We want to build a crop-spraying drone, a battery-driven multicopter, for spraying contractors. They own the machines, fly them all season and pay for every repair, so a crash has to cost them an evening and not the machine. It must carry 30 litres (30 kg) and hover with a full tank for 0.14 hours, a bit over eight minutes, on one pack at no more than 8.7 kW. Their chargers are for 14-cell packs, 51.8 V. Spray output should be at least 5.5 litres a minute at 3 bar, over a strip 7 m wide. If a motor quits with the tank full, I want a controlled landing.

They take off from farm tracks, so keep it under 3.3 m across with everything turning. Packed for the road it gets a floor space of 2.0 by 1.4 m and 0.8 m of height in the van. Two people lift it, so 45 kg at most with the pack in and the tank empty. Packs are swapped without tools, and the tank must come out for washing. A bent arm or a dead motor should be fixed within an hour with hand tools. Everything gets wet with pesticide, then hosed down, then dusty.

We plan 300 a year. The selling price is 12,000 euros without packs, so parts and labour have to stay under 6,500 and all tooling together under 60,000. We have our own mills, lathes, saws, laser, press brake, welding, printers and assembly benches. Around us are suppliers for castings, forgings, extrusions, tube bending, composites, rubber, plastics of every sort, circuit boards and coatings.

# The design

**What 30 litres asks of the rotors**

My first mass budget was 36.5 kg with the pack and no liquid, so 66.5 kg at take-off. With aluminium the pieces add up to an estimated 39.9 kg. Leads and hoses add about 2 kg, of which the twelve arm leads are 0.9 kg and the two main leads 0.5 kg. That makes 71.9 kg, or 705 N. Four rotors would be cheapest, but losing one of four brings the machine down. Eight need two more arms, motors and controllers, which works against the cost aim. Six is the choice. If one stops, its opposite is throttled back and four carry 176 N each.

Rotors of 915 mm would keep the first budget at 8.7 kW, but take 9.8 kW at this weight. A 1,000 mm rotor has 0.785 m² of disc. At 117.6 N the ideal hover power is 919 W. With a rotor efficiency of 0.7 and 0.88 for motor and controller, six take 9.0 kW, or 173 A at 51.8 V. The motor gives 9 N m up to 4,200 rpm for short peaks. This rotor takes that torque at about 3,350 rpm, which is 3.16 kW at the shaft and about 211 N of lift. Torque follows lift, so hover needs all of the 5 N m rated, and the four-rotor landing needs 7.5 N m for a short time. Each rotor sits straight on its motor, with no gearbox to service. Two 6001 bearings carry the pull.

The side rotors stand at x = ±1,059 and the corner ones at (±601, ±939). That leaves about 40 mm between neighbouring tips. The machine is 3.11 m from side to side and 3.22 m from corner to corner.

**Where the liquid sits**

A tank hung under the frame would put its 30 kg about 200 mm below the arms, on a lever that every correction has to swing. For washing it would also have to be lowered and drawn out between the legs. I drop the tank through the frame instead. It is 414 mm wide above the plates and 240 mm below, so its shoulders rest on the top plate and its liquid, when full, centres within about 10 mm of the arm plane. It lifts out upward with pumps, suction tee and level switch attached, after four M6 screws, two hoses and the leads.

The 10 kg pack stands behind the tank between two tapered guides, held by two hand-pulled plungers. A foam pad presses it up against them.

**A frame with a hole in the middle**

At peak lift a side arm brings 211 N × 0.866 m = 183 N m to its clamp. Two 2 mm plates, 50 mm apart inside, take this as a couple of 183 / 0.052 = 3.5 kN. The tank opening, 248 × 236 mm, cuts the line between the side arms. Channel rails therefore run along both sides, and a cross rail sits on the 23 mm strip between tank and battery.

Carbon plates and tubes would be lighter. For the six arm tubes, 4.46 m of the same section, carbon saves about 0.9 kg. Aluminium 6061 is cheaper, and a contractor can saw and drill a replacement, so the model has aluminium. But the machine is about 1.4 kg too heavy to hover at 8.7 kW, so for the tubes this choice is still open.

The arm tube is 40 mm with a 1.5 mm wall. Where it leaves its socket it sees 211 × 677 mm = 143 N m on 1,683 mm³, or 85 MPa, about a third of the yield stress.

**Getting 3.11 m into the van**

Plug-off arms would leave power contacts open to spray at every trip, so the arms fold. All turn the same way round the body, four by 90° and two by 130°. At 90° those two would put their rotors 884 mm from the middle, too wide for the van; at 130° it is 518 mm. That is 194 mm outside the folded side arms, which leaves room for motors and folded blades. Folded, the side booms end 16 + 752 + 195 = 963 mm from the middle, so the length is 1.93 m. The width is about 1.22 m.

The 6 mm hinge pin can't carry flight loads: its two bushes are 10 mm apart between their middles, so 159 N m puts 16 kN on each, or about 330 MPa on 6 × 8 mm, too much for a plain bush. A sleeve covers the joint and works as a union nut. Its cone bears behind the root's head, and its M54 × 2 thread pulls the socket's face against the root. It opens in five and a half turns and then slides back, 54 mm in all. A spring pin rises behind it, so it can't unscrew until a thumb presses the pin.

**Blades that fold and stay on**

A 125 g blade with its centre about 195 mm out pulls 3.0 kN at 3,350 rpm. A strap over the hub holds the top of each pivot screw, so the pull is shared by two shear planes. The blade turns on a steel sleeve clamped between hub and strap, so tightening the screw doesn't seize it.

**Spray under the downwash**

Two diaphragm pumps give 3.2 l/min each at 3 bar, and eight nozzles take 0.8 l/min each. The nozzles hang in pairs, 300 mm apart, under the side and rear rotors, whose downwash spreads the spray. Three screws at 120° in each boom's flange let the same boom stand across the line of flight on every arm. The seals of tank and nozzles are FKM, and the tank is HDPE.

**Current and leads**

Motor peaks add up to 6 × 3.16 kW / 51.8 V = 366 A, or about 420 A with the losses of motors and controllers. The battery socket is rated 350 A, and 600 A for peaks. Two 35 mm² leads run side by side to a potted board, so that their fields cancel. The compass stands on a mast at the tail. Arm leads pass inside fold and tube, with slack for folding. Speed controllers are bonded into aluminium cases under the motors, which cool them.

**Processes for 300 a year**

- Plates, walls and brackets are laser cut, so they need no tools.
- Arm clamps and tube saddles are sawn from extrusions. There are 3,600 clamp halves a year, enough to pay for a simple die. The shape must then start as one constant section, with little left to mill.
- Fold parts are turned, then milled.
- The tank is rotationally moulded and the canopy vacuum formed. Both tools are far cheaper than injection tools of that size. They ask for even walls, round edges and, for the canopy, draft.
- Only small pieces that come in sets are injection moulded: boom forks, nozzle holders and lamp lenses.

**Assembly and repair**

Rails, nose sensors and the board go on the bottom plate. The folds are laid in their clamps, then walls and top plate close the frame. Legs, finished arms, electronics deck, mast, tank, booms, rotors, canopy and battery follow.

To change an arm, lift out the pack, take off canopy, deck and hatch cover, unplug the arm and free its hose, if it has one. Then slide the sleeve back and drive out the hinge pin.

**Check against the brief**

- 30 litres: met, about 31 litres to the brim.
- 0.14 h at 8.7 kW: missed. The hover with a full tank takes 9.0 kW, 3% too much, and 0.14 h of it uses 86% of the pack's 1,450 Wh. Still larger rotors would ask more than the rated torque of the motors and soon pass 3.3 m, so about 1.4 kg has to come off. Carbon arm tubes would give 0.9 kg of that; where the rest comes from, and what it costs, has to be worked out, and the model doesn't have it yet. Weight and efficiencies are estimates, and hover torque stands at the rated 5 N m, so hover power and motor heat must be measured with a full tank.
- 14-cell packs: met.
- 45 kg: not shown yet. An estimated 41.9 kg with leads and hoses leaves only 7%, so the first machine must be weighed.
- 3.3 m: met, 3.22 m at the widest, from corner to corner.
- Van space: met for the rigid parts, 1.93 × 1.22 × 0.73 m. How the hoses lie when folded is to be tested.
- 5.5 l/min at 3 bar: met at the pumps by their rating, 6.4 l/min, but not shown at the nozzles. The pressure lost in hoses, flow meter and anti-drip valves has to be worked out, and stronger pumps chosen if it leaves too little. The nozzles use all of it, so a worn pump shows at once.
- 7 m strip: to be tested.
- Motor failure: four rotors can lift 845 N for a short time, against 705 N of weight. The landing then takes 705 / 845 × 9 = 7.5 N m from each motor, so motor heat and control are to be tested. Neighbouring rotors turn opposite ways, so the four left can't steer yaw apart from roll and pitch. The flight controller must therefore be able to land the machine while it spins, which has to be settled before the test; rearranging the turning directions would help with only some of the motors.
- Pack without tools, tank out for washing: met.
- Pesticide, hosing and dust: to be tested.
- Repair within an hour: to be tested. A motor's leads are soldered, so in the field a dead motor means fitting a spare arm.
- A crash costs an evening, not the machine: not shown. Whether the arms give way before the frame has to be worked out, then tried.
- Cost: not costed. Aluminium for carbon, the rotomoulded tank, the formed canopy and the sawn profiles serve it. Parts and labour must still be priced against 6,500 euros, and all tooling against 60,000, before release.

Weak spots, of which I accept only the last:

- Holding the fold joint shut against tipping about its rim takes 159 / 0.025 = 6.4 kN at peak lift, and 3.5 kN in a full hover. One edge of the face lifts much sooner: with a 50 mm face and a 20 mm bore, keeping it closed all round in that hover takes about 88 N m / 7.25 mm = 12 kN. A hand-tight sleeve probably preloads less than any of these, so the joint can open slightly in flight, and wear there needs watching. The sleeve must be tightened with a hook spanner, to a torque that a test shows to leave 12 kN on the joint under vibration; that costs a tool and some time at each unfolding. If it takes more than a hand can give, the joint must be made wider. The model below doesn't have this clamping yet, and it can't be released until that is settled.
- The pumps hang only 59 mm above the ground, where a stone on a farm track can hit them. This stays open: the legs must be made longer, and the van's height leaves 73 mm for that.
- The centre of mass lies an estimated 36 mm behind the rotors' centre when empty and 6 mm when full, which the rear rotors must trim.

design.py (build123d, millimetres) builds the pieces and their assembly, and ends with product, the parts list, where each made piece names the folder of its shop programs. Part 1 of 4:

FILE: design.py
"""Six-rotor crop sprayer with a 30 litre drop-through tank, folding arms and eight nozzles."""

import functools
import math

from build123d import *


# Layout. The nose points to -y; heights are counted from the plane of the arm roots.
ARM_PLANE = 426  # above the underside of the skids
DIHEDRAL = 2
SIDE_SEAT = 194  # to the middle of the seat
SIDE_REACH = 752  # from the fold to the rotor
CORNER_OFFSET = 59  # the corner arms' lines cross the x axis off the middle
CORNER_ANGLE = 60
CORNER_SEAT = 258
CORNER_REACH = 713
HEADINGS = [0, CORNER_ANGLE, 180 - CORNER_ANGLE, 180, 180 + CORNER_ANGLE, 360 - CORNER_ANGLE]
ARM_NAMES = ["right", "rear right", "rear left", "left", "front left", "front right"]
FOLD = 90  # all arms fold the same way round the body
WIDE_FOLD = 130
FOLDS = [FOLD, FOLD, WIDE_FOLD] * 2
ROTOR_ANGLES = [0, -60, -45, 0, 140, -35]
CLINCH_HOLE = 5.4  # for an M4 clinch nut
BOOM_TURNS = {0: 0, 1: 120, 2: 240, 3: 0}  # the flange's three screws set every boom across the line of flight
CLEAR = {3: 3.4, 4: 4.5, 5: 5.5, 6: 6.6}  # ISO 273 clearance holes
PITCH = {3: 0.5, 4: 0.7, 5: 0.8, 6: 1, 8: 1.25}
G14 = 13.16  # ISO 228 G1/4
G14_PITCH = 1.337
G14_CORE = 11.8
THREAD_SEAL = (18, 13.2, 1.5)  # diameter, bore, thickness
THREAD_SEAL_FITTED = 1.2
TAPPING_PILOT = 2.3  # for a 2.9 tapping screw
TAPPING_CLEAR = 3.2
LEAD_IN = 0.5  # chamfer at the mouth of a fit
PIN_PRESS = 0.02  # reamed so much under an m6 dowel

# Frame
SHEET = 2
BEND_RADIUS = 2
GAP = 50  # between the two plates
PLATE_TOP = GAP / 2 + SHEET
PLATE_NOSE = [(94, -376), (154, -262)]
PLATE_SIDE = 221
PLATE_WAIST = 200
PLATE_TAIL = [(150, 284), (50, 284), (26, 386)]
TANK_PLAY = 4
GUIDE_PAD = (120, 30, 3)  # length, height, thickness
RAIL_X = 124
RAIL_LENGTH = 520
RAIL_FLANGE = 20
RAIL_WALL = 2
RAIL_SCREWS = (-250, -85, 85, 250)
RAIL_SCREW_LINE = 11
RAIL_WINDOW = (64, 34, 6)  # length, height, corner
RAIL_WINDOW_AT = 208
CROSS_RAILS = {"front": (-152, 180), "middle": (88, 0), "rear": (282, 180)}  # y of the back, turn
CROSS_RAIL_LENGTH = 247
CROSS_RAIL_SCREWS = (-104, -35, 35, 104)
WALL_X = 215
WALL_Y = 120
WALL_LENGTH = 172  # its end stays clear of the corner seat
WALL_TAB = 20
WALL_TAB_AT = 55
WALL_TAB_LEAD = 1
WALL_SHEET = 1.5
PILLARS = [(-50, -362), (50, -362)]
REAR_RISERS = [(-72, -193), (72, -193)]
FRONT_RISERS = [(-84, -314), (84, -314)]
RISER_HOLE = 25
HATCH = (184, 118)  # the board and its plugs come out through it
HATCH_Y = -232
TAIL_RISER = (76, 240)
RAIL_CLIPS = (-130, 0, 130)
RAIL_CLIP_Z = 9
CLIP_ROOM = (14, 25)  # width, depth
HARNESS_X = 133
HARNESS_CLIPS_Y = (-130, 30)

# Arm seats: two like wedges clamp each root at the dihedral
SEAT_LENGTH = 56
SEAT_WIDTH = 62
SEAT_SPLIT = 0.5
SEAT_STOCK = 1.5
SEAT_BOLTS = [(x, y) for x in (-15, 15) for y in (-25.5, 25.5)]
SEAT_VOID = [(11, 22), (20, 22), (20, 12), (17, 17)]
SEAT_DOWELS = [(0, -25.5), (0, 25.5)]
SEAT_SCREWS = [(-24.5, -25.5), (-24.5, 25.5)]  # they hold the fold on the bottom plate until the frame is closed
SEAT_TAPPED = 8
DOWEL = 4
DOWEL_LENGTH = 8

# Fold: x runs along the arm from the joint face, y to the side to which it folds
TUBE = 40
TUBE_WALL = 1.5
HEAD_D = 50
HEAD_LENGTH = 24
CABLE_BORE = 20
ROOT_BORE = 35
ROOT_LENGTH = 142
FOLD_X = ROOT_LENGTH - SEAT_LENGTH / 2  # from the middle of the seat
PIN = 6
PIN_LENGTH = 30
PIN_Y = 16
EAR = 7  # radius of the knuckle
EAR_ROOM = 7.3
EAR_BLEND = 6.2
EAR_CROWN = 70
TONGUE = 16
SLOT = 18.2
SLOT_DEPTH = 22.5
BUSH_D = 8  # flanged bush 6 x 8 x 8
BUSH_LENGTH = 8
BUSH_FLANGE = (12, 1)  # diameter, thickness
LOCK_THREAD = 54  # M54 x 2: the sleeve is a union nut, which bears on the cone behind the root's head and draws the socket against it
LOCK_PITCH = 2
LOCK_ALLOWANCE = 0.15  # the sleeve's thread is cut this much wider, for its hard coat and for play
LOCK_X = (15, 26)
BUTTON = (5, 2.5)  # diameter and travel of the spring pin that rises behind the tightened sleeve
BUTTON_SEAT = (8, 11)  # diameter, floor from the arm's axis: the pressed pin sinks below the root's shank
BUTTON_LENGTH = 8
BUTTON_TIP = 11  # length over the risen pin
ROOT_BORE_END = -42
ROOT_MOUTH = (25, 1.5)  # diameter and depth of the cone into the cable bore
SOCKET_MOUTH = 2
SOCKET_D = 48
SOCKET_LENGTH = 75
TUBE_START = 22
CROSS_BOLT_X = 55
CROSS_HOLE = 6.4
CROSS_FLAT = (23, 14)  # from the axis, width
SLEEVE_D = 62
SLEEVE_BACK = -32
SLEEVE_BORE = 50.5  # wide, so that a hanging arm doesn't pinch it
SLEEVE_NECK = 40.3
SLEEVE_RELIEF = (10, 14, LOCK_THREAD + 0.4)  # from, to, diameter
FLUTES = 10
FLUTE_D = 12.4
FLUTE_DEPTH = 2.5
FLUTE_LENGTH = 35
SLEEVE_TRAVEL = ROOT_LENGTH - SEAT_LENGTH + SLEEVE_BACK
BUTTON_X = SLEEVE_BACK - BUTTON[0] / 2 - 0.2
HEAD_R = HEAD_D / 2
CONE_TIP = -HEAD_LENGTH - HEAD_R  # the cone has 45 degrees
ROOT_OUTSIDE = [(-ROOT_LENGTH, TUBE / 2 - 1), (1 - ROOT_LENGTH, TUBE / 2), (CONE_TIP + TUBE / 2, TUBE / 2), (-HEAD_LENGTH, HEAD_R), (EAR + 0.6, HEAD_R)]
ROOT_INSIDE = [(-ROOT_LENGTH, ROOT_BORE / 2 + 0.8), (0.8 - ROOT_LENGTH, ROOT_BORE / 2), (ROOT_BORE_END, ROOT_BORE / 2), (ROOT_BORE_END, ROOT_MOUTH[0] / 2), (ROOT_BORE_END + ROOT_MOUTH[1], CABLE_BORE / 2), (EAR + 0.6, CABLE_BORE / 2)]
SOCKET_OUTSIDE = [(-EAR - 0.6, HEAD_R), (LOCK_X[0] - 0.8, HEAD_R), (LOCK_X[0] + 1.2, LOCK_THREAD / 2), (LOCK_X[1], LOCK_THREAD / 2), (LOCK_X[1] + 3, SOCKET_D / 2), (SOCKET_LENGTH - 1, SOCKET_D / 2), (SOCKET_LENGTH, SOCKET_D / 2 - 1)]
SOCKET_INSIDE = [(-EAR - 0.6, CABLE_BORE / 2), (TUBE_START - SOCKET_MOUTH, CABLE_BORE / 2), (TUBE_START, CABLE_BORE / 2 + SOCKET_MOUTH), (TUBE_START, TUBE / 2 + 0.1), (SOCKET_LENGTH - 0.8, TUBE / 2 + 0.1),
                 (SOCKET_LENGTH, TUBE / 2 + 0.9)]  # 0.1 of bond line
SLEEVE_OUTSIDE = [(SLEEVE_BACK, SLEEVE_D / 2 - 2), (SLEEVE_BACK + 2, SLEEVE_D / 2), (LOCK_X[1] - 2, SLEEVE_D / 2), (LOCK_X[1], SLEEVE_D / 2 - 2)]
SLEEVE_INSIDE = [(SLEEVE_BACK, SLEEVE_NECK / 2), (CONE_TIP + SLEEVE_NECK / 2, SLEEVE_NECK / 2), (CONE_TIP + SLEEVE_BORE / 2, SLEEVE_BORE / 2), (SLEEVE_RELIEF[0], SLEEVE_BORE / 2), (SLEEVE_RELIEF[0], SLEEVE_RELIEF[2] / 2),
                 (SLEEVE_RELIEF[1], SLEEVE_RELIEF[2] / 2), (SLEEVE_RELIEF[1], LOCK_THREAD / 2), (LOCK_X[1], LOCK_THREAD / 2)]

# Power unit: the origin lies on the tube's axis, under the rotor
SADDLE_X = (-50, 40)
SADDLE_WALL = 2.5
LOWER_WALL = 3.2
SADDLE_SPLIT = 0.5
SADDLE_EAR = 5
SADDLE_TOP = 22.5
SADDLE_FLANK = 48  # its walls stand under the table, next to the clamp screws
SADDLE_TABLE = 4
SADDLE_VOID = [(13, 20), (21.5, 20), (21.5, 9)]
FLANK_HOLE = 3
FLANK_HOLES = (-17, 5, 34)
FLANK_HOLE_Z = 16
WEB_HOLES = (-28, -1, 26)
WEB_HOLE_Z = -25
FOOT_Z = -33
FOOT_WIDTH = 42
FOOT_THICK = 6
FOOT_WEB = 10
FOOT_END = 32
FOOT_TRIM = -23.7
CLAMP_SCREWS = [(x, y) for x in (-38, 26) for y in (-26.5, 26.5)]
KEY_SCREW_X = -40
KEY_HOLE = 4.1
LEAD_HOLE = 18
LEAD_HOLE_X = 4
CASE_X = (-86, 42)
CASE_WIDTH = 62
CASE_TOP = 46
CASE_CORNER = 5
HUMP_X = -51
HUMP_SLOPE = 6
CASE_GROOVE = (3, 0.6)  # width and depth of the grooves between the cooling ribs
CASE_GROOVES_Z = (28, 33.5, 39)
HUMP_TOP = 53
CASE_Z = SADDLE_TOP + WALL_SHEET
CASE_WALL = 2
CASE_ROOF = 3.5
CASE_BOSS = 4.5
CASE_BLEND = 3.2
CLAMP_TAPPED = 15
FLOOR_TAPPED = 10
FLOOR_SCREWS = [(CASE_X[0] + CASE_BOSS, y) for y in (-26.5, 26.5)]
MOTOR_SCREWS = [(x, y) for x in (-14, 14) for y in (-14, 14)]
PHASE_SLOT = (18, 7)  # length, width
PHASE_X = -28
PHASE_LEADS = [(PHASE_X, y) for y in (-5, 0, 5)]
PHASE_D = 4
PHASE_BEND = 12.5
PHASE_RUN = (25, 33.2)  # end, height: the leads lie along the controller, long enough to be soldered with the case open
PHASE_PAD_X = 34
MOTOR_D = 104
MOTOR_BAND = (55, 75)
MOTOR_TOP = 86
STATOR_D = 96
STATOR_Z = (57, 73)
STATOR_TEETH = 36
SHAFT = 12  # two 6001 bearings
BEARING_D = 28  # 6001
BEARING_WIDTH = 8  # 6001
BEARING_Z = (49, 72)
ROTOR_D = 1000
PIVOT_X = 33
BLADE_Z = 103
BLADE_ROOT = 28
BLADE_THICK = 8
WASHER = (20, 10.5, 2)  # diameter, bore, thickness
PIVOT_SLEEVE = (10, 6.1)  # diameter, bore
PIVOT_PAD = (20, 10.2, 2)  # diameter, bore, thickness
PIVOT_PAD_FITTED = 1.6
HUB_TOP = BLADE_Z - BLADE_THICK / 2 - WASHER[2]
STRAP_Z = BLADE_Z + BLADE_THICK / 2 + WASHER[2] + PIVOT_PAD_FITTED
HUB_WIDTH = 24
HUB_PAD = (30, 40)  # length, width
HUB_POST = (11, 18.7, 18)  # from, to, width
STRAP_WIDTH = 20
STRAP_THICK = 4
HUB_SCREWS = [(x, y) for x in (-9, 9) for y in (-14.5, 14.5)]
BLADE_SWING = 91.8  # the blade's neck meets the hub's post
# from the pivot, chord, leading edge, thickness, twist
BLADE_ROWS = [(16, 26, 13, 7, 0), (34, 31, 15, 7.5, 6), (62, 52, 21, 8, 16), (104, 72, 26, 7, 19), (165, 68, 24, 6, 14), (250, 54, 19, 4.5, 10), (340, 40, 14, 3.2, 8), (400, 28, 9, 2.2, 7), (ROTOR_D / 2 - PIVOT_X, 14, 1, 1.4, 6)]
LENS_D = 40
LENS_LENGTH = 28
LENS_WALL = 2
LENS_SPIGOT = 7
LAMP_BOARD_D = 32
LAMP_BOARD_THICK = 1.6
LAMP_SOCKET = 9
TIES_X = (-90, -410)

# Spray booms: the origin lies on the underside of the lower saddle
BOOM_X = 10
FLANGE_D = 44
FLANGE_THICK = 10
FLANGE_CIRCLE = 33
FLANGE_SPIGOT = 22
FLANGE_SCREWS = [(FLANGE_CIRCLE / 2 * math.cos(math.radians(a)), FLANGE_CIRCLE / 2 * math.sin(math.radians(a))) for a in (180, 60, -60)]
STEM_D = 20
BRANCH_D = 16
BOOM_WALL = 1
BRANCH_FALL = 9
NOZZLE_SPAN = 300
FORK_Z = -161
FLANGE_OUTSIDE = [(-FLANGE_THICK - FLANGE_SPIGOT, STEM_D / 2 - BOOM_WALL - 1), (1 - FLANGE_THICK - FLANGE_SPIGOT, STEM_D / 2 - BOOM_WALL - 0.15), (-FLANGE_THICK, STEM_D / 2 - BOOM_WALL - 0.15),
                  (-FLANGE_THICK, FLANGE_D / 2 - 1), (1 - FLANGE_THICK, FLANGE_D / 2), (0, FLANGE_D / 2)]
FLANGE_BORE = 6
FORK_WALL = 2.2
FORK_FOOT = -13
FORK_STEM = 26
FORK_STEM_STOP = 4
FORK_NECK = 13.7
FORK_SCREW = 17
CORE_DRAFT = 0.6
FORK_SEAT = STEM_D / 2 + FORK_WALL + 1
PLUG = 22
PLUG_D = 13.6
PLUG_WALL = 1.8
STEM_LENGTH = -FORK_Z - FLANGE_THICK - FORK_STEM_STOP
HOLDER_D = 19
HOLDER_Z = (-25, 11)
HOLDER_NECK = 10
HOLDER_TAPPED = 13
HOLDER_GLAND = (14.4, 3)  # diameter and depth of the O-ring's seat
FITTING_D = 10  # seat of a push-in cartridge for a 6 mm hose
FITTING_DEPTH = 12
FITTING_HEIGHT = 5
FITTING_GRIP = 15
BRANCH_REACH = NOZZLE_SPAN / 2 / math.cos(math.radians(BRANCH_FALL))
BRANCH_LENGTH = BRANCH_REACH - FORK_NECK - HOLDER_NECK
STEM_HOLES = [(CLEAR[4], STEM_LENGTH - FLANGE_SPIGOT / 2), (CLEAR[3], FORK_SCREW - FORK_STEM_STOP)]  # diameter, place
BRANCH_HOLES = [(TAPPING_CLEAR, z) for z in (PLUG / 2, BRANCH_LENGTH - PLUG / 2)]
NOZZLE_BODY = 35
NOZZLE_STUD = (-7, 11)  # adjustable stud end: the fan is aimed, then the nut is locked
NOZZLE_NECK = (-1, 4, 11.2)  # from, to, diameter
NOZZLE_NUT = (17, 5)  # across flats, height
NOZZLE_CORD = 2
VALVE_Z = -16
NOZZLE_CAP = (26, 29)  # diameter, length

# Landing gear
LEG_D = 22
LEG_WALL = 2
LEG_BEND = 44
LEG_Z = -41
LEG_KNEE = 53  # from the middle of the seat
TRACK = 626
SKID_LENGTH = 680
LEG_CLAMP_LENGTH = 42
LEG_PAD = 11
LEG_CAP_LENGTH = 32
LEG_CAP_WIDTH = 40
LEG_CAP_HEIGHT = 15
LEG_SOCKET_TOP = -PLATE_TOP - LEG_Z
LEG_CAP_SCREWS = [(x, y) for x in (-9, 9) for y in (-16, 16)]

# Tank: the origin lies in the arm plane, in the middle of the tank
TANK_Y = -32
TANK_LENGTH = 228  # for 30 litres and the air above them
TANK_WALL = 4
TANK_EDGE = 14
TANK_UPPER = 207
TANK_LOWER = 120
SHOULDER_Z = 39
TANK_TOP = 229
TANK_FLOOR = -276
SUMP_Z = -285
TANK_OUTLINE = [(28, SUMP_Z), (50, TANK_FLOOR), (TANK_LOWER - 2, TANK_FLOOR), (TANK_LOWER, SHOULDER_Z), (TANK_UPPER, SHOULDER_Z), (TANK_UPPER, 195), (150, TANK_TOP), (-150, TANK_TOP), (-TANK_UPPER, 195),
                (-TANK_UPPER, SHOULDER_Z), (-TANK_LOWER, SHOULDER_Z), (2 - TANK_LOWER, TANK_FLOOR), (-50, TANK_FLOOR), (-28, SUMP_Z)]
RECESS_Y = 90  # the rear wall is set back for tee and level switch, which so pass the frame's opening
RECESS_Z = (-176, -152)  # its slope
HANDLE_OUTLINE = [(-165, 180), (-68, 291), (124, 291), (204, 187), (196, 180)]
HANDLE_EYE = [(-101, 226), (-61, 272), (108, 272), (145, 226)]
HANDLE_WIDTH = 34
HANDLE_EDGE = 6
NECK_AT = (-181, 0, 239)
NECK_LEAN = 36
NECK_D = 104
NECK_LENGTH = 70
NECK_EDGE = 6
NECK_HOLE = 84
CAP_THREAD = 100  # M100 x 4
CAP_PITCH = 4
CAP_D = 115
CAP_Z = (12, 36)
CAP_ROOF = 4
CAP_FLUTES = 18
CAP_FLUTE_LENGTH = 16
VENT = 12  # M12 x 1.5 breather
VENT_PITCH = 1.5
RING_TOP = 29.5
RING_WAIST = 92
RING_BORE = 78
BASKET_FLANGE = (84, 1.5)  # diameter, thickness; sunk, so that the seal bears on the ring
RING_INSIDE = [(-TANK_WALL, RING_BORE / 2), (RING_TOP - BASKET_FLANGE[1], RING_BORE / 2), (RING_TOP - BASKET_FLANGE[1], BASKET_FLANGE[0] / 2 + 0.5), (RING_TOP, BASKET_FLANGE[0] / 2 + 0.5)]
VENT_BOSS = 22
VENT_Z = CAP_Z[1] + 3
RING_OUTSIDE = [(-TANK_WALL, NECK_HOLE / 2), (0, NECK_HOLE / 2), (0, RING_WAIST / 2), (CAP_Z[0] - 2, RING_WAIST / 2), (CAP_Z[0] + 2, CAP_THREAD / 2), (RING_TOP - 2, CAP_THREAD / 2), (RING_TOP, CAP_THREAD / 2 - 2)]
CAP_OUTSIDE = [(CAP_Z[0], CAP_D / 2 - 1), (CAP_Z[0] + 1, CAP_D / 2), (CAP_Z[1] - 2, CAP_D / 2), (CAP_Z[1], CAP_D / 2 - 2), (CAP_Z[1], VENT_BOSS / 2), (VENT_Z, VENT_BOSS / 2)]
CAP_RELIEF = (CAP_Z[1] - CAP_ROOF - 6, CAP_Z[1] - CAP_ROOF, CAP_THREAD + 0.6)  # from, to, diameter
CAP_SEAL = (100, 80, 3)  # diameter, bore, thickness
TETHER_RING = (116, RING_WAIST - 0.5, 4)  # diameter, bore, thickness
TETHER_Z = 3
TETHER_EYE = (42, VENT_BOSS + 1, 2)  # diameter, bore, thickness
CORD_HOLE = 3
CORD_EDGE = 5
INSERT_D = 12  # blind M6 insert in a blind moulded pocket, so that the wall stays unbroken
INSERT_POCKET = INSERT_D - 0.1  # not moulded in but pressed into the hot moulding, which shrinks on to its knurls
INSERT_PROUD = 4
INSERT_SUNK = 12
INSERT_TAPPED = 12
INSERT_END = 3  # radius
BOSS_BLEND = 0.8
TANK_MOUNTS = [(x, y) for x in (-172, 172) for y in (-80, 85)]
TANK_PAD = (44, 13, 12)  # diameter, bore, thickness; the tank's shoulders rest on them
TANK_SPACER = (12, 6.4, 8)  # diameter, bore, length
TANK_COLUMN = (12, 6.4, GAP)
PUMP_X = 84
PUMP_D = 58
PUMP_LENGTH = 85
PUMP_MOUNT_Y = 45
PUMP_PLATE = (56, 112)
PUMP_SCREWS = [(x, y) for x in (-16, 16) for y in (-16, 16)]
LEVEL_X = 38
LEVEL_Z = -232
TEE_Z = -212
TEE_EAR = 18
OUTLET_HOLE = 25
OUTLET_BORE = 18
OUTLET_THREAD = 32  # M32 x 2
OUTLET_PITCH = 2
OUTLET_LENGTH = 17
OUTLET_OUTSIDE = [(-TANK_WALL, OUTLET_HOLE / 2), (0, OUTLET_HOLE / 2), (0, 20), (2, 20), (2, OUTLET_THREAD / 2 - 1.5), (6, OUTLET_THREAD / 2 - 1.5), (6, OUTLET_THREAD / 2), (OUTLET_LENGTH - 1.3, OUTLET_THREAD / 2), (OUTLET_LENGTH, OUTLET_THREAD / 2 - 1.3)]
STRAINER_FLANGE = (22, 1)
OUTLET_INSIDE = [(-TANK_WALL, OUTLET_BORE / 2), (OUTLET_LENGTH - STRAINER_FLANGE[1], OUTLET_BORE / 2), (OUTLET_LENGTH - STRAINER_FLANGE[1], STRAINER_FLANGE[0] / 2 + 0.5), (OUTLET_LENGTH, STRAINER_FLANGE[0] / 2 + 0.5)]
OUTLET_CAP_D = 43
OUTLET_CAP_Z = (4, 27)
OUTLET_CAP_FLOOR = 18.6
OUTLET_SEAL = (32, 18, 2)  # diameter, bore, thickness
ELBOW_LENGTH = 38
OUTLET_RELIEF = (OUTLET_CAP_FLOOR - 4, OUTLET_CAP_FLOOR, OUTLET_THREAD + 0.4)  # from, to, diameter
OUTLET_CAP_OUTSIDE = [(OUTLET_CAP_Z[0], OUTLET_CAP_D / 2), (OUTLET_CAP_Z[1] - 2, OUTLET_CAP_D / 2), (OUTLET_CAP_Z[1], OUTLET_CAP_D / 2 - 2)]

# Canopy: an upright band, a sloping nose, a brow, and a narrow facet, a cheek and a shoulder on each side
CANOPY_Z = (-31, 157)
BAND_TOP = 28
CANOPY_DRAFT = 3
CANOPY_WALL = 2
CANOPY_EDGE = 5
CANOPY_PLAN = [(103, -386), (212, -185), (212, -149)]  # at its lower edge
NOSE_TOP = (99, -320, 109)
BROW_END = (-165, 157)
SHOULDER_LINE = ((117, 157), (208, 47))
NOSE_FACET = 14  # width of the narrow facet at each corner of the nose, at its foot
BAND_END = -264
SKIRT_Z = 33
NOSE_NOTCH = (64, -23)
CANOPY_SCREW_Z = -8
LUG_WIDTH = 18
LUG_FOOT = 28
LUG_HEIGHT = 26
LUG_HOLE = 20
LUG_INSET = (CANOPY_WALL + SHEET / 2) / math.cos(math.radians(CANOPY_DRAFT))
CANOPY_SEAL = (380, 9, 8)
CANOPY_SEAL_Y = -154.5

# Nose sensors
CAMERA = (92, 22, 36)  # width, depth, height
CAMERA_Z = -9
CAMERA_Y = -390
CAMERA_LAMPS = 33
RADAR = (78, 20, 60)  # width, depth, height
RADAR_Z = -62
RADAR_Y = -380
GROUND_RADAR = (90, 70, 36)  # width, depth, height
GROUND_RADAR_Y = -352
GROUND_RADAR_Z = -94
BRACKET_WIDTH = 60
BRACKET_SCREWS = [(-20, -362), (20, -362)]
BRACKET_END = -353
SENSOR_SCREW_X = 20
GROUND_SCREW_Y = -335
RADAR_SHEET = 3
RADAR_BEND = 4
ANTENNAS = [(-103, -300), (103, -300)]
ANTENNA_D = 10
ANTENNA_LENGTH = 150
METER_Y = -178
METER_Z = -57
METER_PORTS = (-66, -86)
METER_POSTS = [(-25, -203), (25, -203)]

# Battery bay
BATTERY = (200, 100, 290)  # width, depth, height
BATTERY_Y = 161
BATTERY_PLAY = 2
BATTERY_LEAD = 3
BATTERY_Z = -100
BATTERY_GROOVE = (4, 20)  # depth, width
TRAY_WIDTH = 76
TRAY_FLANGE = 124
TRAY_PAD = (170, 60, 6)
TRAY_PAD_FITTED = 4.4  # it presses the battery up against the latches
TRAY_FLOOR = BATTERY_Z - TRAY_PAD_FITTED - SHEET / 2
TRAY_SCREWS = [(x, BATTERY_Y + y) for x in (-115, 115) for y in (-26, 26)]
GUIDE = (21, 52, 42)  # depth, length, height
GUIDE_FOOT = 22
GUIDE_TONGUE = BATTERY_GROOVE[1] - 0.6
GUIDE_SCREWS = (-18, 18)
LATCH_Z = 46
LATCH_THREAD = 12  # M12 x 1.5 index plunger
LATCH_PITCH = 1.5
LATCH_TRAVEL = 6
LATCH_SHANK = 20
LATCH_HOLE = 6.2
GUIDE_LEAD = 6
GUIDE_TAPER = 30
GUIDE_HORN = GUIDE_LEAD / math.tan(math.radians(GUIDE_TAPER))
GUIDE_X = BATTERY[0] / 2 - BATTERY_GROOVE[0] + 0.5
SOCKET_Y = 238
SOCKET_BODY = (56, 32)
SOCKET_SCREW_X = 36

# Distribution board and electronics deck
BOARD = (124, 112, 3.2)  # width, length, thickness
BOARD_Y = -232
POT_WALL = 1.5  # the board lies potted in an insulating tray
POT_BOSS = (8, 2.8)  # diameter, height
POT_DOME = (9, 2.4)  # diameter, depth
POT_DOMES = [(x, y - BOARD_Y) for x, y in METER_POSTS]  # blind, over two screw heads
POT_FOOT = -POT_BOSS[1] - POT_WALL
POT_PLAY = 0.5
POT_RIM = 1
POTTING_OVER = 4.5
BOARD_CORNER = 4
BOARD_Z = -GAP / 2 - POT_FOOT
BOARD_HOLES = [(-54, -48), (54, -48), (-22, 48), (22, 48)]
MAIN_POSTS = [(0, 16), (0, -11)]
MAIN_POST = (14, 19)  # across flats, height
POST_SPIGOT = 10
POST_TAPPED = 14
ARM_SOCKETS_Y = (40, 15, -10)
ARM_SOCKET_X = 38
ARM_PITCH = 11
ARM_PIN = 5
FEED_PADS = [(-32, -46), (32, -46)]
FEED_SOCKET = (10.4, 5.4)  # XT30
CAPACITORS = [(-11, -38), (11, -38)]
CAPACITOR_D = 16
CAPACITOR_FOOT = (17, 21, 2.2)
DECK_OUTLINE = [(95, -340), (140, -255), (140, -168)]
DECK_Z = PLATE_TOP + SHEET + 20
DECK_POSTS = [(side * x, y) for side in (-1, 1) for x, y in ((102, -182), (102, -282), (62, -300))]
COVER_OUTLINE = [(66, -307), (74, -296), (110, -296), (110, -168)]
FOAM_PAD = (66, 42, 3)
# place on the deck, size
AVIONICS = {"Flight controller": ((0, -240), (72, 48, 20)), "Power module": ((-108, -240), (40, 54, 14)), "Pump regulator": ((108, -238), (40, 55, 18)), "Bus hub": ((29, -308), (50, 44, 16)), "Radio": ((-28, -304), (52, 56, 22))}

# Mast: satellite receiver and compass stand at the tail, level with the tank's top and away from the flight current
MAST_AT = (0, 360)
MAST_LENGTH = 230
MAST_SOCKET = (28, 20)  # across flats, depth
MAST_HOLES = [(CLEAR[4], FLANGE_SPIGOT / 2), (CLEAR[3], MAST_LENGTH - MAST_SOCKET[1] / 2)]  # diameter, place
MAST_TIES = (110, 185)

ESC_TOP = CASE_Z + 4
HOSE_Z = -TUBE / 2 - 4.3
HOSE_GRIP = 14  # how deep a push-in fitting takes its hose
TEE_ARM = 21
TEE_RISE = 13
SPLIT_PORTS = [(-26, 0, 0), (28, -13, 0), (28, 13, 0)]
PUMP_PORTS = (-12, 12)  # inlet, outlet
PUMP_PORT_Z = -14
PUMP_PORT_Y = 42
PUMP_LEAD_Z = -36
SUCTION_D = 10
HOSE_D = 8
ELBOW_PORT = 24
SPRING_WASHER = (14.8, 8.1, 2)  # diameter, bore, thickness
METER_HALF = 78
SOCKET_TOP = PLATE_TOP + 14
BATTERY_PINS = [(-14, SOCKET_Y + 6.5), (14, SOCKET_Y - 6.5)]
CONTACT = (10, 15)  # pin, socket
PIN_HEIGHT = 30
CONTACT_Z = (9, 35)  # sunk in the battery's head, out of a finger's reach
MAIN_D = 12
SIGNAL_D = 3
ARM_MOUTH = 24
ARM_AXIS = 11  # above the board, clear of the potting
ARM_PLUG = (10.5, 18)  # width, length; one at a time they pass the fold and the lead sleeve
ARM_NOSE = (8, 14)  # diameter, length
PLUS_KEYS = (2, 1)  # width, number
MINUS_KEYS = (1, 2)  # neither plug enters the other's mouth
LUG_PALM = (17, 3)  # width, thickness
LUG_BARREL = 13
LUG_END = 36
LUG_AXIS = 7.5
BOOT_WALL = 1.5
BOOT_GRIP = 0.45  # a side: the boot is stretched over the lug

# Fasteners: head diameter, head height, key
CAP_HEADS = {3: (5.5, 3, 2.5), 4: (7, 4, 3), 5: (8.5, 5, 4), 6: (10, 6, 5)}
BUTTON_HEADS = {3: (5.7, 1.65, 2), 4: (7.6, 2.2, 2.5), 6: (10.5, 3.3, 4), 8: (14, 4.4, 5)}
NUTS = {3: (5.5, 2.4, 4), 4: (7, 3.2, 5), 5: (8, 4.7, 6.2), 6: (10, 5.2, 7)}  # across flats, hexagon's height, overall height
STANDOFF_FLATS = 7

UP = (Align.CENTER, Align.CENTER, Align.MIN)
CUT = Mode.SUBTRACT


def polar(radius, angle, centre=(0, 0)):
    return centre[0] + radius * math.cos(math.radians(angle)), centre[1] + radius * math.sin(math.radians(angle))


def both_sides(half):
    return [*half, *((-x, y) for x, y in reversed(half))]


def outline(points, plane=Plane.XY, radius=0):
    with BuildSketch(plane) as sketch:
        Polygon(*points, align=None)
        if radius:
            fillet(sketch.vertices(), radius)
    return sketch.sketch


def turn(outside, inside=0, axis=Axis.Z):
    """A turned body from rows of (place on the axis, radius); inside: such rows, or the diameter of a plain bore."""
    inside = inside if isinstance(inside, list) else [(outside[0][0], inside / 2), (outside[-1][0], inside / 2)]
    rows = outside + inside[::-1]
    revolve(outline([(r, z) for z, r in rows], Plane.XZ) if axis == Axis.Z else outline(rows), axis=axis)


def rod(d, start, end, mode=Mode.ADD):
    run = Vector(end) - Vector(start)
    with Locations(Plane(start, z_dir=run).location):
        Cylinder(d / 2, run.length, align=UP, mode=mode)


def block(x, y, z, mode=Mode.ADD, corner=0):
    """A box between the limits x, y and z, with its upright edges rounded by corner."""
    extrude(outline([(x[0], y[0]), (x[1], y[0]), (x[1], y[1]), (x[0], y[1])], Plane.XY.offset(z[0]), corner), z[1] - z[0], mode=mode)


def span(size, middle=0):
    return middle - size / 2, middle + size / 2


def holes(d, places, z):
    for x, y in places:
        rod(d, (x, y, z[0]), (x, y, z[1]), CUT)


def lead_in(d, at, into, size=LEAD_IN):
    """A chamfer at the mouth of a bore along z; into is the way of the bore, 1 or -1."""
    with Locations(Plane(at, z_dir=(0, 0, into)).location):
        Cone(d / 2 + size, d / 2, size, align=UP, mode=CUT)


def circles(d, places):
    with Locations(*places):
        Circle(d / 2, mode=CUT)


def folded(line, width, thick=SHEET, radius=BEND_RADIUS):
    """Bent sheet along a middle line of (x, z) corners."""
    with BuildSketch(Plane.XZ) as section:
        with BuildLine():
            FilletPolyline(*line, radius=radius + thick / 2)
        trace(line_width=thick)
    extrude(section.sketch, width / 2, both=True)


def seat_place(k):
    """The middle of arm k's seat, with x along the arm in plan."""
    if k % 3 == 0:
        return Rot(0, 0, HEADINGS[k]) * Pos(SIDE_SEAT, 0)
    return Pos(math.copysign(CORNER_OFFSET, polar(1, HEADINGS[k])[0]), 0) * Rot(0, 0, HEADINGS[k]) * Pos(CORNER_SEAT, 0)


def at(place, x=0, y=0, z=0):
    return tuple((place * Pos(x, y, z)).position)


def lug_places():
    """On the outside of the canopy's lower edge, with x pointing out of the band."""
    (x0, y0), (x1, y1) = CANOPY_PLAN[:2]
    slant = math.degrees(math.atan2(y1 - y0, x1 - x0))
    x, y = polar(112, slant, (x0, y0))
    return [Pos(side * 74, y0) * Rot(0, 0, -90) for side in (-1, 1)] + [Pos(x, y) * Rot(0, 0, slant - 90), Pos(-x, y) * Rot(0, 0, 270 - slant)]


def band_x(z):
    """How far the band has leant in at height z."""
    return (CANOPY_Z[0] - z) * math.tan(math.radians(CANOPY_DRAFT))


NECK = Pos(*NECK_AT) * Rot(0, -NECK_LEAN, 0)
FLIP = Rot(180, 0, 0)
# z points out of the tank's wall
BOSSES = ([Pos(x, y, SHOULDER_Z) * FLIP for x, y in TANK_MOUNTS] + [Pos(x, y, TANK_FLOOR) * FLIP for x in (-PUMP_X, PUMP_X) for y in (-PUMP_MOUNT_Y, PUMP_MOUNT_Y)]
          + [Pos(x, RECESS_Y, z) * Rot(-90, 0, 0) for x, z in ((0, TEE_Z + TEE_EAR), (LEVEL_X, LEVEL_Z))])
CROSS_RAIL_PLACES = {name: Pos(0, y) * Rot(0, 0, angle) for name, (y, angle) in CROSS_RAILS.items()}
RAIL_HOLES = [(side * (RAIL_X + RAIL_SCREW_LINE), y) for side in (-1, 1) for y in RAIL_SCREWS] + [at(place, x, RAIL_SCREW_LINE)[:2] for place in CROSS_RAIL_PLACES.values() for x in CROSS_RAIL_SCREWS]
MAST = Pos(*MAST_AT, FLANGE_THICK - GAP / 2) * Rot(0, 0, 90)
MAST_FOOT = MAST * Pos(0, 0, -FLANGE_THICK) * FLIP
WALL_PLACES = [(x, y) for x in (-WALL_X, WALL_X) for y in (-WALL_Y, WALL_Y)]
GUIDE_SCREW_X = GUIDE[0] - 7
GUIDE_TAPPED = 14


# ---------------------------------------------------------------- frame


def plate_sketch():
    """What the two frame plates share: outline, openings for tank and battery, and the holes that go through both."""
    front = [at(seat_place(5), SEAT_LENGTH / 2 - 1.5, y)[:2] for y in span(SEAT_WIDTH + 2)]
    half = [*PLATE_NOSE, *front, (PLATE_SIDE, -PLATE_WAIST), (PLATE_SIDE, PLATE_WAIST), *((x, -y) for x, y in front[::-1]), *PLATE_TAIL]
    with BuildSketch() as plate:
        add(outline(both_sides(half), radius=4))
        with Locations((0, TANK_Y)):
            RectangleRounded(2 * (TANK_LOWER + TANK_PLAY), TANK_LENGTH + 2 * TANK_PLAY, TANK_EDGE, mode=CUT)
        with Locations((0, BATTERY_Y)):
            RectangleRounded(BATTERY[0] + 2 * BATTERY_PLAY, BATTERY[1] + 2 * BATTERY_PLAY, 10, mode=CUT)
        with Locations(*((x, y + tab) for x, y in WALL_PLACES for tab in (-WALL_TAB_AT, WALL_TAB_AT))):
            Rectangle(WALL_SHEET + 0.3, WALL_TAB + 0.2, mode=CUT)
        circles(CLEAR[5], [at(seat_place(k), x, y)[:2] for k in range(6) for x, y in SEAT_BOLTS])
        circles(CLEAR[4], RAIL_HOLES + PILLARS)
        circles(CLEAR[6], [(x, TANK_Y + y) for x, y in TANK_MOUNTS])
    return plate.sketch


def make_bottom_plate():
    with BuildPart() as plate:
        with BuildSketch():
            add(plate_sketch())
            circles(RISER_HOLE, FRONT_RISERS[1:])
            circles(CLEAR[6], ANTENNAS)
            circles(CLEAR[4], TRAY_SCREWS + BRACKET_SCREWS + METER_POSTS + [at(lug, -LUG_HOLE)[:2] for lug in lug_places()])
            circles(CLEAR[3], [(x, BOARD_Y + y) for x, y in BOARD_HOLES] + [at(MAST_FOOT, x, y)[:2] for x, y in FLANGE_SCREWS])
            for d, places in ((CLEAR[3], SEAT_SCREWS), (DOWEL + 0.2, SEAT_DOWELS)):
                circles(d, [at(seat_place(k), x, y)[:2] for k in range(6) for x, y in places])
        extrude(amount=SHEET)
    return plate.part


def make_top_plate():
    with BuildPart() as plate:
        with BuildSketch():
            add(plate_sketch())
            with Locations((0, HATCH_Y)):
                RectangleRounded(*HATCH, 12, mode=CUT)
            with Locations((0, SOCKET_Y)):
                RectangleRounded(SOCKET_BODY[0] + 0.6, SOCKET_BODY[1] + 0.6, 3, mode=CUT)
            circles(RISER_HOLE, [*FRONT_RISERS, TAIL_RISER])
            circles(STEM_D + 0.3, [MAST_AT])
            circles(CLINCH_HOLE, DECK_POSTS)
            circles(CLEAR[4], [(side * (GUIDE_X + GUIDE_SCREW_X), BATTERY_Y + y) for side in (-1, 1) for y in GUIDE_SCREWS] + [(x, SOCKET_Y) for x in span(2 * SOCKET_SCREW_X)])
        extrude(amount=SHEET)
    return plate.part


def channel(length, screws):
    """Stock channel along x: its back stands on y = 0 and its flanges point to +y."""
    block(span(length), (0, RAIL_FLANGE), span(GAP))
    block(span(length), (RAIL_WALL, RAIL_FLANGE), span(GAP - 2 * RAIL_WALL), CUT)
    holes(CLINCH_HOLE, [(x, RAIL_SCREW_LINE) for x in screws], span(GAP))


def make_rail():
    with BuildPart() as rail:
        channel(RAIL_LENGTH, RAIL_SCREWS)
        with BuildSketch(Plane.XZ):
            with Locations((-RAIL_WINDOW_AT, 0), (RAIL_WINDOW_AT, 0)):
                RectangleRounded(*RAIL_WINDOW)
        extrude(amount=-RAIL_WALL, mode=CUT)
    return rail.part


def make_cross_rail():
    with BuildPart() as rail:
        channel(CROSS_RAIL_LENGTH, CROSS_RAIL_SCREWS)
    return rail.part


def make_side_wall():
    with BuildPart() as wall:
        with BuildSketch() as blank:
            Rectangle(WALL_LENGTH, GAP)
            with Locations((-WALL_TAB_AT, 0), (WALL_TAB_AT, 0)):
                Rectangle(WALL_TAB, GAP + 2 * SHEET)
            chamfer(blank.vertices().filter_by(lambda v: abs(v.Y) > GAP / 2 + 1), WALL_TAB_LEAD)
        extrude(amount=WALL_SHEET)
    return wall.part


def seat_section():
    with BuildSketch(Plane.YZ) as section:
        with Locations((0, SEAT_SPLIT)):
            Rectangle(SEAT_WIDTH, GAP / 2 + SEAT_STOCK - SEAT_SPLIT, align=(Align.CENTER, Align.MIN))
        Circle(TUBE / 2, mode=CUT)
        for side in (-1, 1):
            add(outline([(side * y, z) for y, z in SEAT_VOID], radius=0.8), mode=CUT)
    return section.sketch


def make_arm_seat():
    level = Rot(0, DIHEDRAL, 0)
    with BuildPart() as seat:
        extrude(seat_section(), SEAT_LENGTH / 2, both=True)
        split(bisect_by=Plane(level * Pos(0, 0, GAP / 2)), keep=Keep.BOTTOM)
        for d, places in ((CLEAR[5], SEAT_BOLTS), (DOWEL - PIN_PRESS, SEAT_DOWELS), (3, SEAT_SCREWS), (CLEAR[3], [(-x, y) for x, y in SEAT_SCREWS])):
            for x, y in places:
                rod(d, at(level, x, y, -GAP), at(level, x, y, GAP), CUT)
        for x, y in SEAT_SCREWS:
            rod(CLEAR[3], at(level, x, y, SEAT_TAPPED), at(level, x, y, GAP), CUT)
        holes(DOWEL - PIN_PRESS, [(0, 0)], (0, GAP))
    return seat.part


def guide_plan():
    depth, length, _ = GUIDE
    tongue, step = GUIDE_TONGUE, BATTERY_GROOVE[0] + 3
    with BuildSketch() as plan:
        Polygon((0, -tongue / 2), (step, -tongue / 2), (step, -length / 2), (depth, -length / 2), (depth, length / 2), (step, length / 2), (step, tongue / 2), (0, tongue / 2), align=None)
        fillet(plan.vertices().filter_by(lambda v: abs(v.X - step) < 0.1 and abs(v.Y) < tongue), 4.2)
        fillet(plan.vertices().filter_by(lambda v: abs(v.Y) > tongue or v.X < 0.1), 2)
    return plan.sketch


def make_battery_guide():
    """A foot with the screws, and a tongue that ends in a tapered horn, which finds the battery's groove."""
    depth, length, height = GUIDE
    with BuildPart() as guide:
        block((0, depth), span(length), (0, GUIDE_FOOT))
        block((0, depth), span(GUIDE_TONGUE), (GUIDE_FOOT, height - GUIDE_HORN))
        extrude(guide.faces().sort_by(Axis.Z)[-1], GUIDE_HORN, taper=GUIDE_TAPER)
        extrude(guide_plan(), height, dir=(0, 0, 1), mode=Mode.INTERSECT)
        holes(4, [(GUIDE_SCREW_X, y) for y in GUIDE_SCREWS], (0, GUIDE_TAPPED))
        rod(LATCH_THREAD, (0, 0, LATCH_Z - PLATE_TOP), (depth, 0, LATCH_Z - PLATE_TOP), CUT)
    return guide.part


TRAY_LINE = both_sides([(TRAY_FLANGE, -PLATE_TOP - SHEET / 2), *((BATTERY[0] / 2 + BATTERY_PLAY + SHEET / 2, z) for z in (-PLATE_TOP - SHEET / 2, TRAY_FLOOR))])[::-1]


def make_battery_tray():
    with BuildPart() as tray:
        folded(TRAY_LINE, TRAY_WIDTH)
        holes(CLEAR[4], [(x, y - BATTERY_Y) for x, y in TRAY_SCREWS], (-PLATE_TOP - SHEET, -PLATE_TOP))
    return tray.part


def flat(size, corner):
    block(span(size[0]), span(size[1]), (0, size[2]), corner=corner)


def make_tray_pad():
    with BuildPart() as pad:
        flat(TRAY_PAD, 6)
    return pad.part


def make_guide_pad():
    with BuildPart() as pad:
        flat(GUIDE_PAD, 6)
    return pad.part


# ---------------------------------------------------------------- arms


def ear_line(way):
    """The joint face with the knuckle that stands out of it toward way * x."""
    foot = PIN_Y - math.sqrt((EAR + EAR_BLEND) ** 2 - EAR_BLEND**2)
    share = EAR / (EAR + EAR_BLEND)
    touch, crown = (way * EAR_BLEND * share, PIN_Y + (foot - PIN_Y) * share), (way * polar(EAR, EAR_CROWN)[0], polar(EAR, EAR_CROWN, (0, PIN_Y))[1])
    with BuildLine() as line:
        Line((0, -HEAD_D / 2 - 2), (0, foot))
        TangentArc((0, foot), touch, tangent=(0, 1))
        ThreePointArc(touch, (way * EAR, PIN_Y), crown)
        PolarLine(crown, 11, 90 + way * EAR_CROWN)
    return line.line


def ear_room_line(fold):
    """What the socket leaves free for the root's ears; its last straight is the stop face of the folded arm."""
    start = PIN_Y - math.sqrt((EAR + EAR_BLEND) ** 2 - EAR_BLEND**2) - 0.3
    first = -90 + math.degrees(math.acos(EAR_ROOM / (PIN_Y - start)))
    last = max(90 - fold, first + 1)
    a, b, c = (polar(EAR_ROOM, angle, (0, PIN_Y)) for angle in (first, (first + last) / 2, last))
    with BuildLine() as line:
        Line((0, start), a)
        ThreePointArc(a, b, c)
        PolarLine(c, 21, 180 - fold)
    return line.line


def waste(line, x):
    """The area between a line across the arm and the plane at x."""
    path = Wire(line.edges())
    a, b = path @ 0, path @ 1
    far = max(a.Y, b.Y) + 10
    low, high = sorted((a, b), key=lambda v: v.Y)
    with BuildSketch() as area:
        with BuildLine():
            add(line)
            Polyline(low, (x, low.Y), (x, far), (high.X, far), high)
        make_face()
    return area.sketch


def make_fold_root():
    with BuildPart() as root:
        turn(ROOT_OUTSIDE, ROOT_INSIDE, Axis.X)
        extrude(waste(ear_line(1), 10), HEAD_D, both=True, mode=CUT)
        block((-SLOT_DEPTH, 10), (0, HEAD_D), span(SLOT), CUT)
        holes(PIN - PIN_PRESS, [(0, PIN_Y)], span(HEAD_D))
        rod(BUTTON_SEAT[0], (BUTTON_X, -BUTTON_SEAT[1], 0), (BUTTON_X, -HEAD_D, 0), CUT)
        holes(DOWEL + 0.1, [(-FOLD_X, 0)], (-TUBE, 0))
    return root.part


def fold_socket(fold):
    with BuildPart() as socket:
        turn(SOCKET_OUTSIDE, SOCKET_INSIDE, Axis.X)
        extrude(waste(ear_line(-1), -10), HEAD_D, both=True, mode=CUT)
        for z in (TONGUE / 2, -TONGUE / 2 - HEAD_D):
            extrude(Pos(0, 0, z) * waste(ear_room_line(fold), -10), HEAD_D, dir=(0, 0, 1), mode=CUT)
        holes(BUSH_D, [(0, PIN_Y)], span(TONGUE))
        for side in (-1, 1):
            lead_in(BUSH_D, (0, PIN_Y, side * TONGUE / 2), -side, BUSH_FLANGE[1])
        for y in ((CROSS_FLAT[0], HEAD_D), (-HEAD_D, -CROSS_FLAT[0])):
            block(span(CROSS_FLAT[1], CROSS_BOLT_X), y, span(HEAD_D), CUT)
        rod(CROSS_HOLE, (CROSS_BOLT_X, -HEAD_D, 0), (CROSS_BOLT_X, HEAD_D, 0), CUT)
    return socket.part


def make_fold_socket():
    return fold_socket(FOLD)


def make_wide_fold_socket():
    return fold_socket(WIDE_FOLD)


def make_lock_sleeve():
    with BuildPart() as sleeve:
        turn(SLEEVE_OUTSIDE, SLEEVE_INSIDE, Axis.X)
        with BuildSketch(Plane.YZ.offset(SLEEVE_BACK)):
            with PolarLocations((SLEEVE_D + FLUTE_D) / 2 - FLUTE_DEPTH, FLUTES):
                Circle(FLUTE_D / 2)
        extrude(amount=FLUTE_LENGTH, mode=CUT)
    return sleeve.part


def arm_tube(reach):
    with BuildPart() as tube:
        turn([(TUBE_START, TUBE / 2), (reach + SADDLE_X[1], TUBE / 2)], TUBE - 2 * TUBE_WALL, Axis.X)
        rod(CROSS_HOLE, (CROSS_BOLT_X, -TUBE, 0), (CROSS_BOLT_X, TUBE, 0), CUT)
        holes(LEAD_HOLE, [(reach + LEAD_HOLE_X, 0)], (0, TUBE))
        holes(KEY_HOLE, [(reach + KEY_SCREW_X, 0)], (-TUBE, 0))
    return tube.part


def make_side_tube():
    return arm_tube(SIDE_REACH)


def make_corner_tube():
    return arm_tube(CORNER_REACH)


# ---------------------------------------------------------------- power units


def saddle_section(way):
    """The upper (1) or lower (-1) half of the tube clamp: a shell with ears, and a table or a foot."""
    with BuildSketch(Plane.YZ) as section:
        Circle(TUBE / 2 + (SADDLE_WALL if way > 0 else LOWER_WALL))
        Rectangle(CASE_WIDTH, 2 * SADDLE_EAR)
        if way > 0:
            Rectangle(SADDLE_FLANK, 2 * SADDLE_TOP)
            with Locations((0, SADDLE_TOP - SADDLE_TABLE / 2)):
                Rectangle(CASE_WIDTH, SADDLE_TABLE)
            for side in (-1, 1):
                add(outline([(side * y, z) for y, z in SADDLE_VOID], radius=0.8), mode=CUT)
        else:
            with Locations((0, FOOT_Z)):
                Rectangle(FOOT_WIDTH, FOOT_THICK, align=(Align.CENTER, Align.MIN))
                Rectangle(FOOT_WEB, -FOOT_Z, align=(Align.CENTER, Align.MIN))
        Circle(TUBE / 2, mode=CUT)
        with Locations((0, way * (SADDLE_SPLIT - TUBE))):
            Rectangle(2 * TUBE, 2 * TUBE, mode=CUT)
    return section.sketch


def make_upper_saddle():
    with BuildPart() as saddle:
        extrude(Pos(SADDLE_X[0], 0) * saddle_section(1), SADDLE_X[1] - SADDLE_X[0], dir=(1, 0, 0))
        holes(CLEAR[4], CLAMP_SCREWS, (0, SADDLE_TOP))
        holes(LEAD_HOLE, [(LEAD_HOLE_X, 0)], (0, SADDLE_TOP))
        for x in FLANK_HOLES:
            for side in (-1, 1):
                rod(FLANK_HOLE, (x, side * SADDLE_FLANK / 2, FLANK_HOLE_Z), (x, side * (SADDLE_FLANK / 2 - SADDLE_WALL), FLANK_HOLE_Z), CUT)
    return saddle.part

def make_lower_saddle():
    with BuildPart() as saddle:
        extrude(Pos(SADDLE_X[0], 0) * saddle_section(-1), SADDLE_X[1] - SADDLE_X[0], dir=(1, 0, 0))
        block((FOOT_END, SADDLE_X[1]), span(FOOT_WIDTH), (FOOT_Z, FOOT_TRIM), CUT)
        holes(CLEAR[4], CLAMP_SCREWS, (-SADDLE_EAR, 0))
        holes(3, [(BOOM_X + x, y) for x, y in FLANGE_SCREWS[1:]], (FOOT_Z, FOOT_Z + FOOT_THICK))
        holes(3, [(BOOM_X + FLANGE_SCREWS[0][0], 0)], (FOOT_Z, 0))
        holes(4, [(KEY_SCREW_X, 0)], (FOOT_Z, 0))
        for x in WEB_HOLES:
            rod(FLANK_HOLE, (x, -FOOT_WEB / 2, WEB_HOLE_Z), (x, FOOT_WEB / 2, WEB_HOLE_Z), CUT)
    return saddle.part


def case_plan(inset=0):
    return outline([(x, y) for x, ys in ((CASE_X[0] + inset, (1, -1)), (CASE_X[1] - inset, (-1, 1))) for y in (side * (CASE_WIDTH / 2 - inset) for side in ys)], radius=CASE_CORNER)


def case_room():
    """The controller's room, between the bosses of the screws."""
    with BuildSketch() as room:
        add(case_plan(CASE_WALL))
        with Locations(*((x, math.copysign(abs(y) + CASE_BOSS, y)) for x, y in CLAMP_SCREWS)):
            RectangleRounded(2 * CASE_BOSS, 4 * CASE_BOSS, 3, mode=CUT)
        with Locations(*((x - CASE_BOSS, math.copysign(abs(y) + CASE_BOSS, y)) for x, y in FLOOR_SCREWS)):
            RectangleRounded(4 * CASE_BOSS, 4 * CASE_BOSS, 3, mode=CUT)
        corners = [v for v in room.vertices() if abs(abs(v.Y) - CASE_WIDTH / 2 + CASE_WALL) < 0.01 and v.X < CASE_X[1] - CASE_WALL - CASE_CORNER - 0.1 or abs(v.X - CASE_X[0] - CASE_WALL) < 0.01]
        fillet(corners, CASE_BLEND)
    return room.sketch


HUMP_ROOM = ((CASE_X[0] + CASE_WALL, HUMP_X - HUMP_SLOPE - CASE_WALL), span(40))


def make_controller_case():
    with BuildPart() as case:
        extrude(Pos(0, 0, CASE_Z) * case_plan(), HUMP_TOP - CASE_Z)
        block((HUMP_X, CASE_X[1]), span(CASE_WIDTH), (CASE_TOP, HUMP_TOP), CUT)
        chamfer(case.edges().group_by(Axis.Z)[-1].sort_by(Axis.X)[-1], HUMP_SLOPE)
        for z in CASE_GROOVES_Z:
            for y in span(CASE_WIDTH):
                block(CASE_X, span(2 * CASE_GROOVE[1], y), (z, z + CASE_GROOVE[0]), CUT)
        extrude(Pos(0, 0, CASE_Z) * case_room(), CASE_TOP - CASE_ROOF - CASE_Z, mode=CUT)
        block(*HUMP_ROOM, (CASE_TOP - CASE_ROOF, HUMP_TOP - CASE_WALL), CUT, CASE_BLEND)
        holes(4, CLAMP_SCREWS, (CASE_Z, CASE_Z + CLAMP_TAPPED))
        holes(3, FLOOR_SCREWS, (CASE_Z, CASE_Z + FLOOR_TAPPED))
        holes(CLEAR[4], MOTOR_SCREWS, (CASE_Z, CASE_TOP))
        block(span(PHASE_SLOT[1], PHASE_X), span(PHASE_SLOT[0]), (CASE_Z, CASE_TOP), CUT, CASE_BLEND)
    return case.part


def make_case_floor():
    with BuildPart() as floor:
        with BuildSketch():
            add(case_plan())
            circles(CLEAR[4], CLAMP_SCREWS)
            circles(CLEAR[3], FLOOR_SCREWS)
            circles(LEAD_HOLE, [(LEAD_HOLE_X, 0)])
        extrude(amount=WALL_SHEET)
    return floor.part


def hub_plan():
    with BuildSketch() as plan:
        SlotCenterToCenter(2 * PIVOT_X, HUB_WIDTH)
        RectangleRounded(*HUB_PAD, 4)
        fillet(plan.vertices().filter_by(lambda v: abs(abs(v.X) - HUB_PAD[0] / 2) < 0.01 and abs(v.Y) < HUB_WIDTH / 2 + 0.1), CASE_BLEND)
    return plan.sketch


def make_rotor_hub():
    with BuildPart() as hub:
        extrude(Pos(0, 0, MOTOR_TOP) * hub_plan(), HUB_TOP - MOTOR_TOP)
        for x in (HUB_POST[:2], (-HUB_POST[1], -HUB_POST[0])):
            block(x, span(HUB_POST[2]), (HUB_TOP, STRAP_Z))
        holes(SHAFT, [(0, 0)], (MOTOR_TOP, HUB_TOP))
        lead_in(SHAFT, (0, 0, MOTOR_TOP), 1)
        holes(CLEAR[4], HUB_SCREWS, (MOTOR_TOP, HUB_TOP))
        holes(6, [(-PIVOT_X, 0), (PIVOT_X, 0)], (MOTOR_TOP, HUB_TOP))
    return hub.part


def make_hub_strap():
    with BuildPart() as strap:
        with BuildSketch():
            SlotCenterToCenter(2 * PIVOT_X, STRAP_WIDTH)
            circles(6.2, [(-PIVOT_X, 0), (PIVOT_X, 0)])
        extrude(amount=STRAP_THICK)
    return strap.part


def make_pivot_sleeve():
    """The screw clamps it solid between hub and strap, and the blade turns on it."""
    return ring(*PIVOT_SLEEVE, STRAP_Z - HUB_TOP)


def make_pivot_pad():
    """The spring that presses the washers on the blade."""
    return ring(*PIVOT_PAD)


def make_lamp_lens():
    r, spigot, dome = LENS_D / 2, TUBE / 2 - TUBE_WALL - 0.15, 12
    with BuildPart() as lens:
        with BuildSketch(Plane.XZ) as section:
            Polygon((0, LENS_LENGTH), (r - LENS_WALL - 0.4, LENS_LENGTH), (r - LENS_WALL, LENS_WALL), (r, LENS_WALL), (r, 0), (spigot, 0), (spigot - 0.15, -LENS_SPIGOT), (LAMP_BOARD_D / 2 + 0.3, -LENS_SPIGOT), (LAMP_BOARD_D / 2 + 0.2, 0), (LAMP_BOARD_D / 2 - 0.6, 0),
                    (LAMP_BOARD_D / 2 - 1, LENS_LENGTH - LENS_WALL - 1), (0, LENS_LENGTH - LENS_WALL - 1), align=None)
            corners = section.vertices().filter_by(lambda v: v.X > 1 and v.Y > dome).sort_by(Axis.Y)
            fillet(corners[-1], dome)
            fillet(section.vertices().filter_by(lambda v: abs(v.X - LAMP_BOARD_D / 2 + 1) < 0.01), dome - 3)
        revolve(axis=Axis.Z)
    return lens.part


def make_lamp_board():
    with BuildPart() as board:
        Cylinder(LAMP_BOARD_D / 2, LAMP_BOARD_THICK, align=UP)
    return board.part


# ---------------------------------------------------------------- spray booms


def make_boom_flange():
    with BuildPart() as flange:
        turn(FLANGE_OUTSIDE, FLANGE_BORE)
        holes(CLEAR[3], FLANGE_SCREWS, (-FLANGE_THICK, 0))
        rod(4, (0, -STEM_D, -FLANGE_THICK - FLANGE_SPIGOT / 2), (0, STEM_D, -FLANGE_THICK - FLANGE_SPIGOT / 2), CUT)
    return flange.part


def boom_tube(d, length, cross_holes):
    with BuildPart() as tube:
        turn([(0, d / 2), (length, d / 2)], d - 2 * BOOM_WALL)
        for size, z in cross_holes:
            rod(size, (0, -d, z), (0, d, z), CUT)
    return tube.part


def make_boom_stem():
    return boom_tube(STEM_D, STEM_LENGTH, STEM_HOLES)


def make_boom_branch():
    return boom_tube(BRANCH_D, BRANCH_LENGTH, BRANCH_HOLES)


def make_mast():
    return boom_tube(STEM_D, MAST_LENGTH, MAST_HOLES)


def core(rows):
    """A side core from rows of (place on its axis, diameter at that place, end); it widens toward +z by the draft."""
    taper = math.tan(math.radians(CORE_DRAFT))
    with BuildPart() as pin:
        turn([point for start, d, end in rows for point in ((start, d / 2), (end, d / 2 + (end - start) * taper))])
    return pin.part


def branch_plug(neck):
    """A collar that ends at z = neck, and a plug for the branch tube."""
    with BuildPart() as plug:
        turn([(3, BRANCH_D / 2 - 0.5), (neck, BRANCH_D / 2), (neck, PLUG_D / 2), (neck + PLUG - LEAD_IN, PLUG_D / 2), (neck + PLUG, PLUG_D / 2 - LEAD_IN)])
        rod(TAPPING_PILOT, (0, -BRANCH_D, neck + PLUG / 2), (0, BRANCH_D, neck + PLUG / 2), CUT)
    return plug.part


def plug_core(neck):
    """The hollow of a plug that points to +x and falls. It is drawn along x, so its roof is level but for the draft, and the wall is thickest at the root."""
    fall, taper = (math.tan(math.radians(angle)) for angle in (BRANCH_FALL, CORE_DRAFT))
    r, mouth = PLUG_D / 2 - PLUG_WALL, neck + PLUG
    with BuildPart() as pin:
        for x in (neck - 2, mouth + 14):
            roof, floor = r - mouth * fall - (mouth - x) * taper, -r - x * fall
            with BuildSketch(Plane.YZ.offset(x)):
                with Locations((0, (roof + floor) / 2)):
                    Circle((roof - floor) / 2)
        loft()
    return pin.part


BRANCH_PLACES = [Rot(0, side * (90 + BRANCH_FALL), 0) for side in (1, -1)]
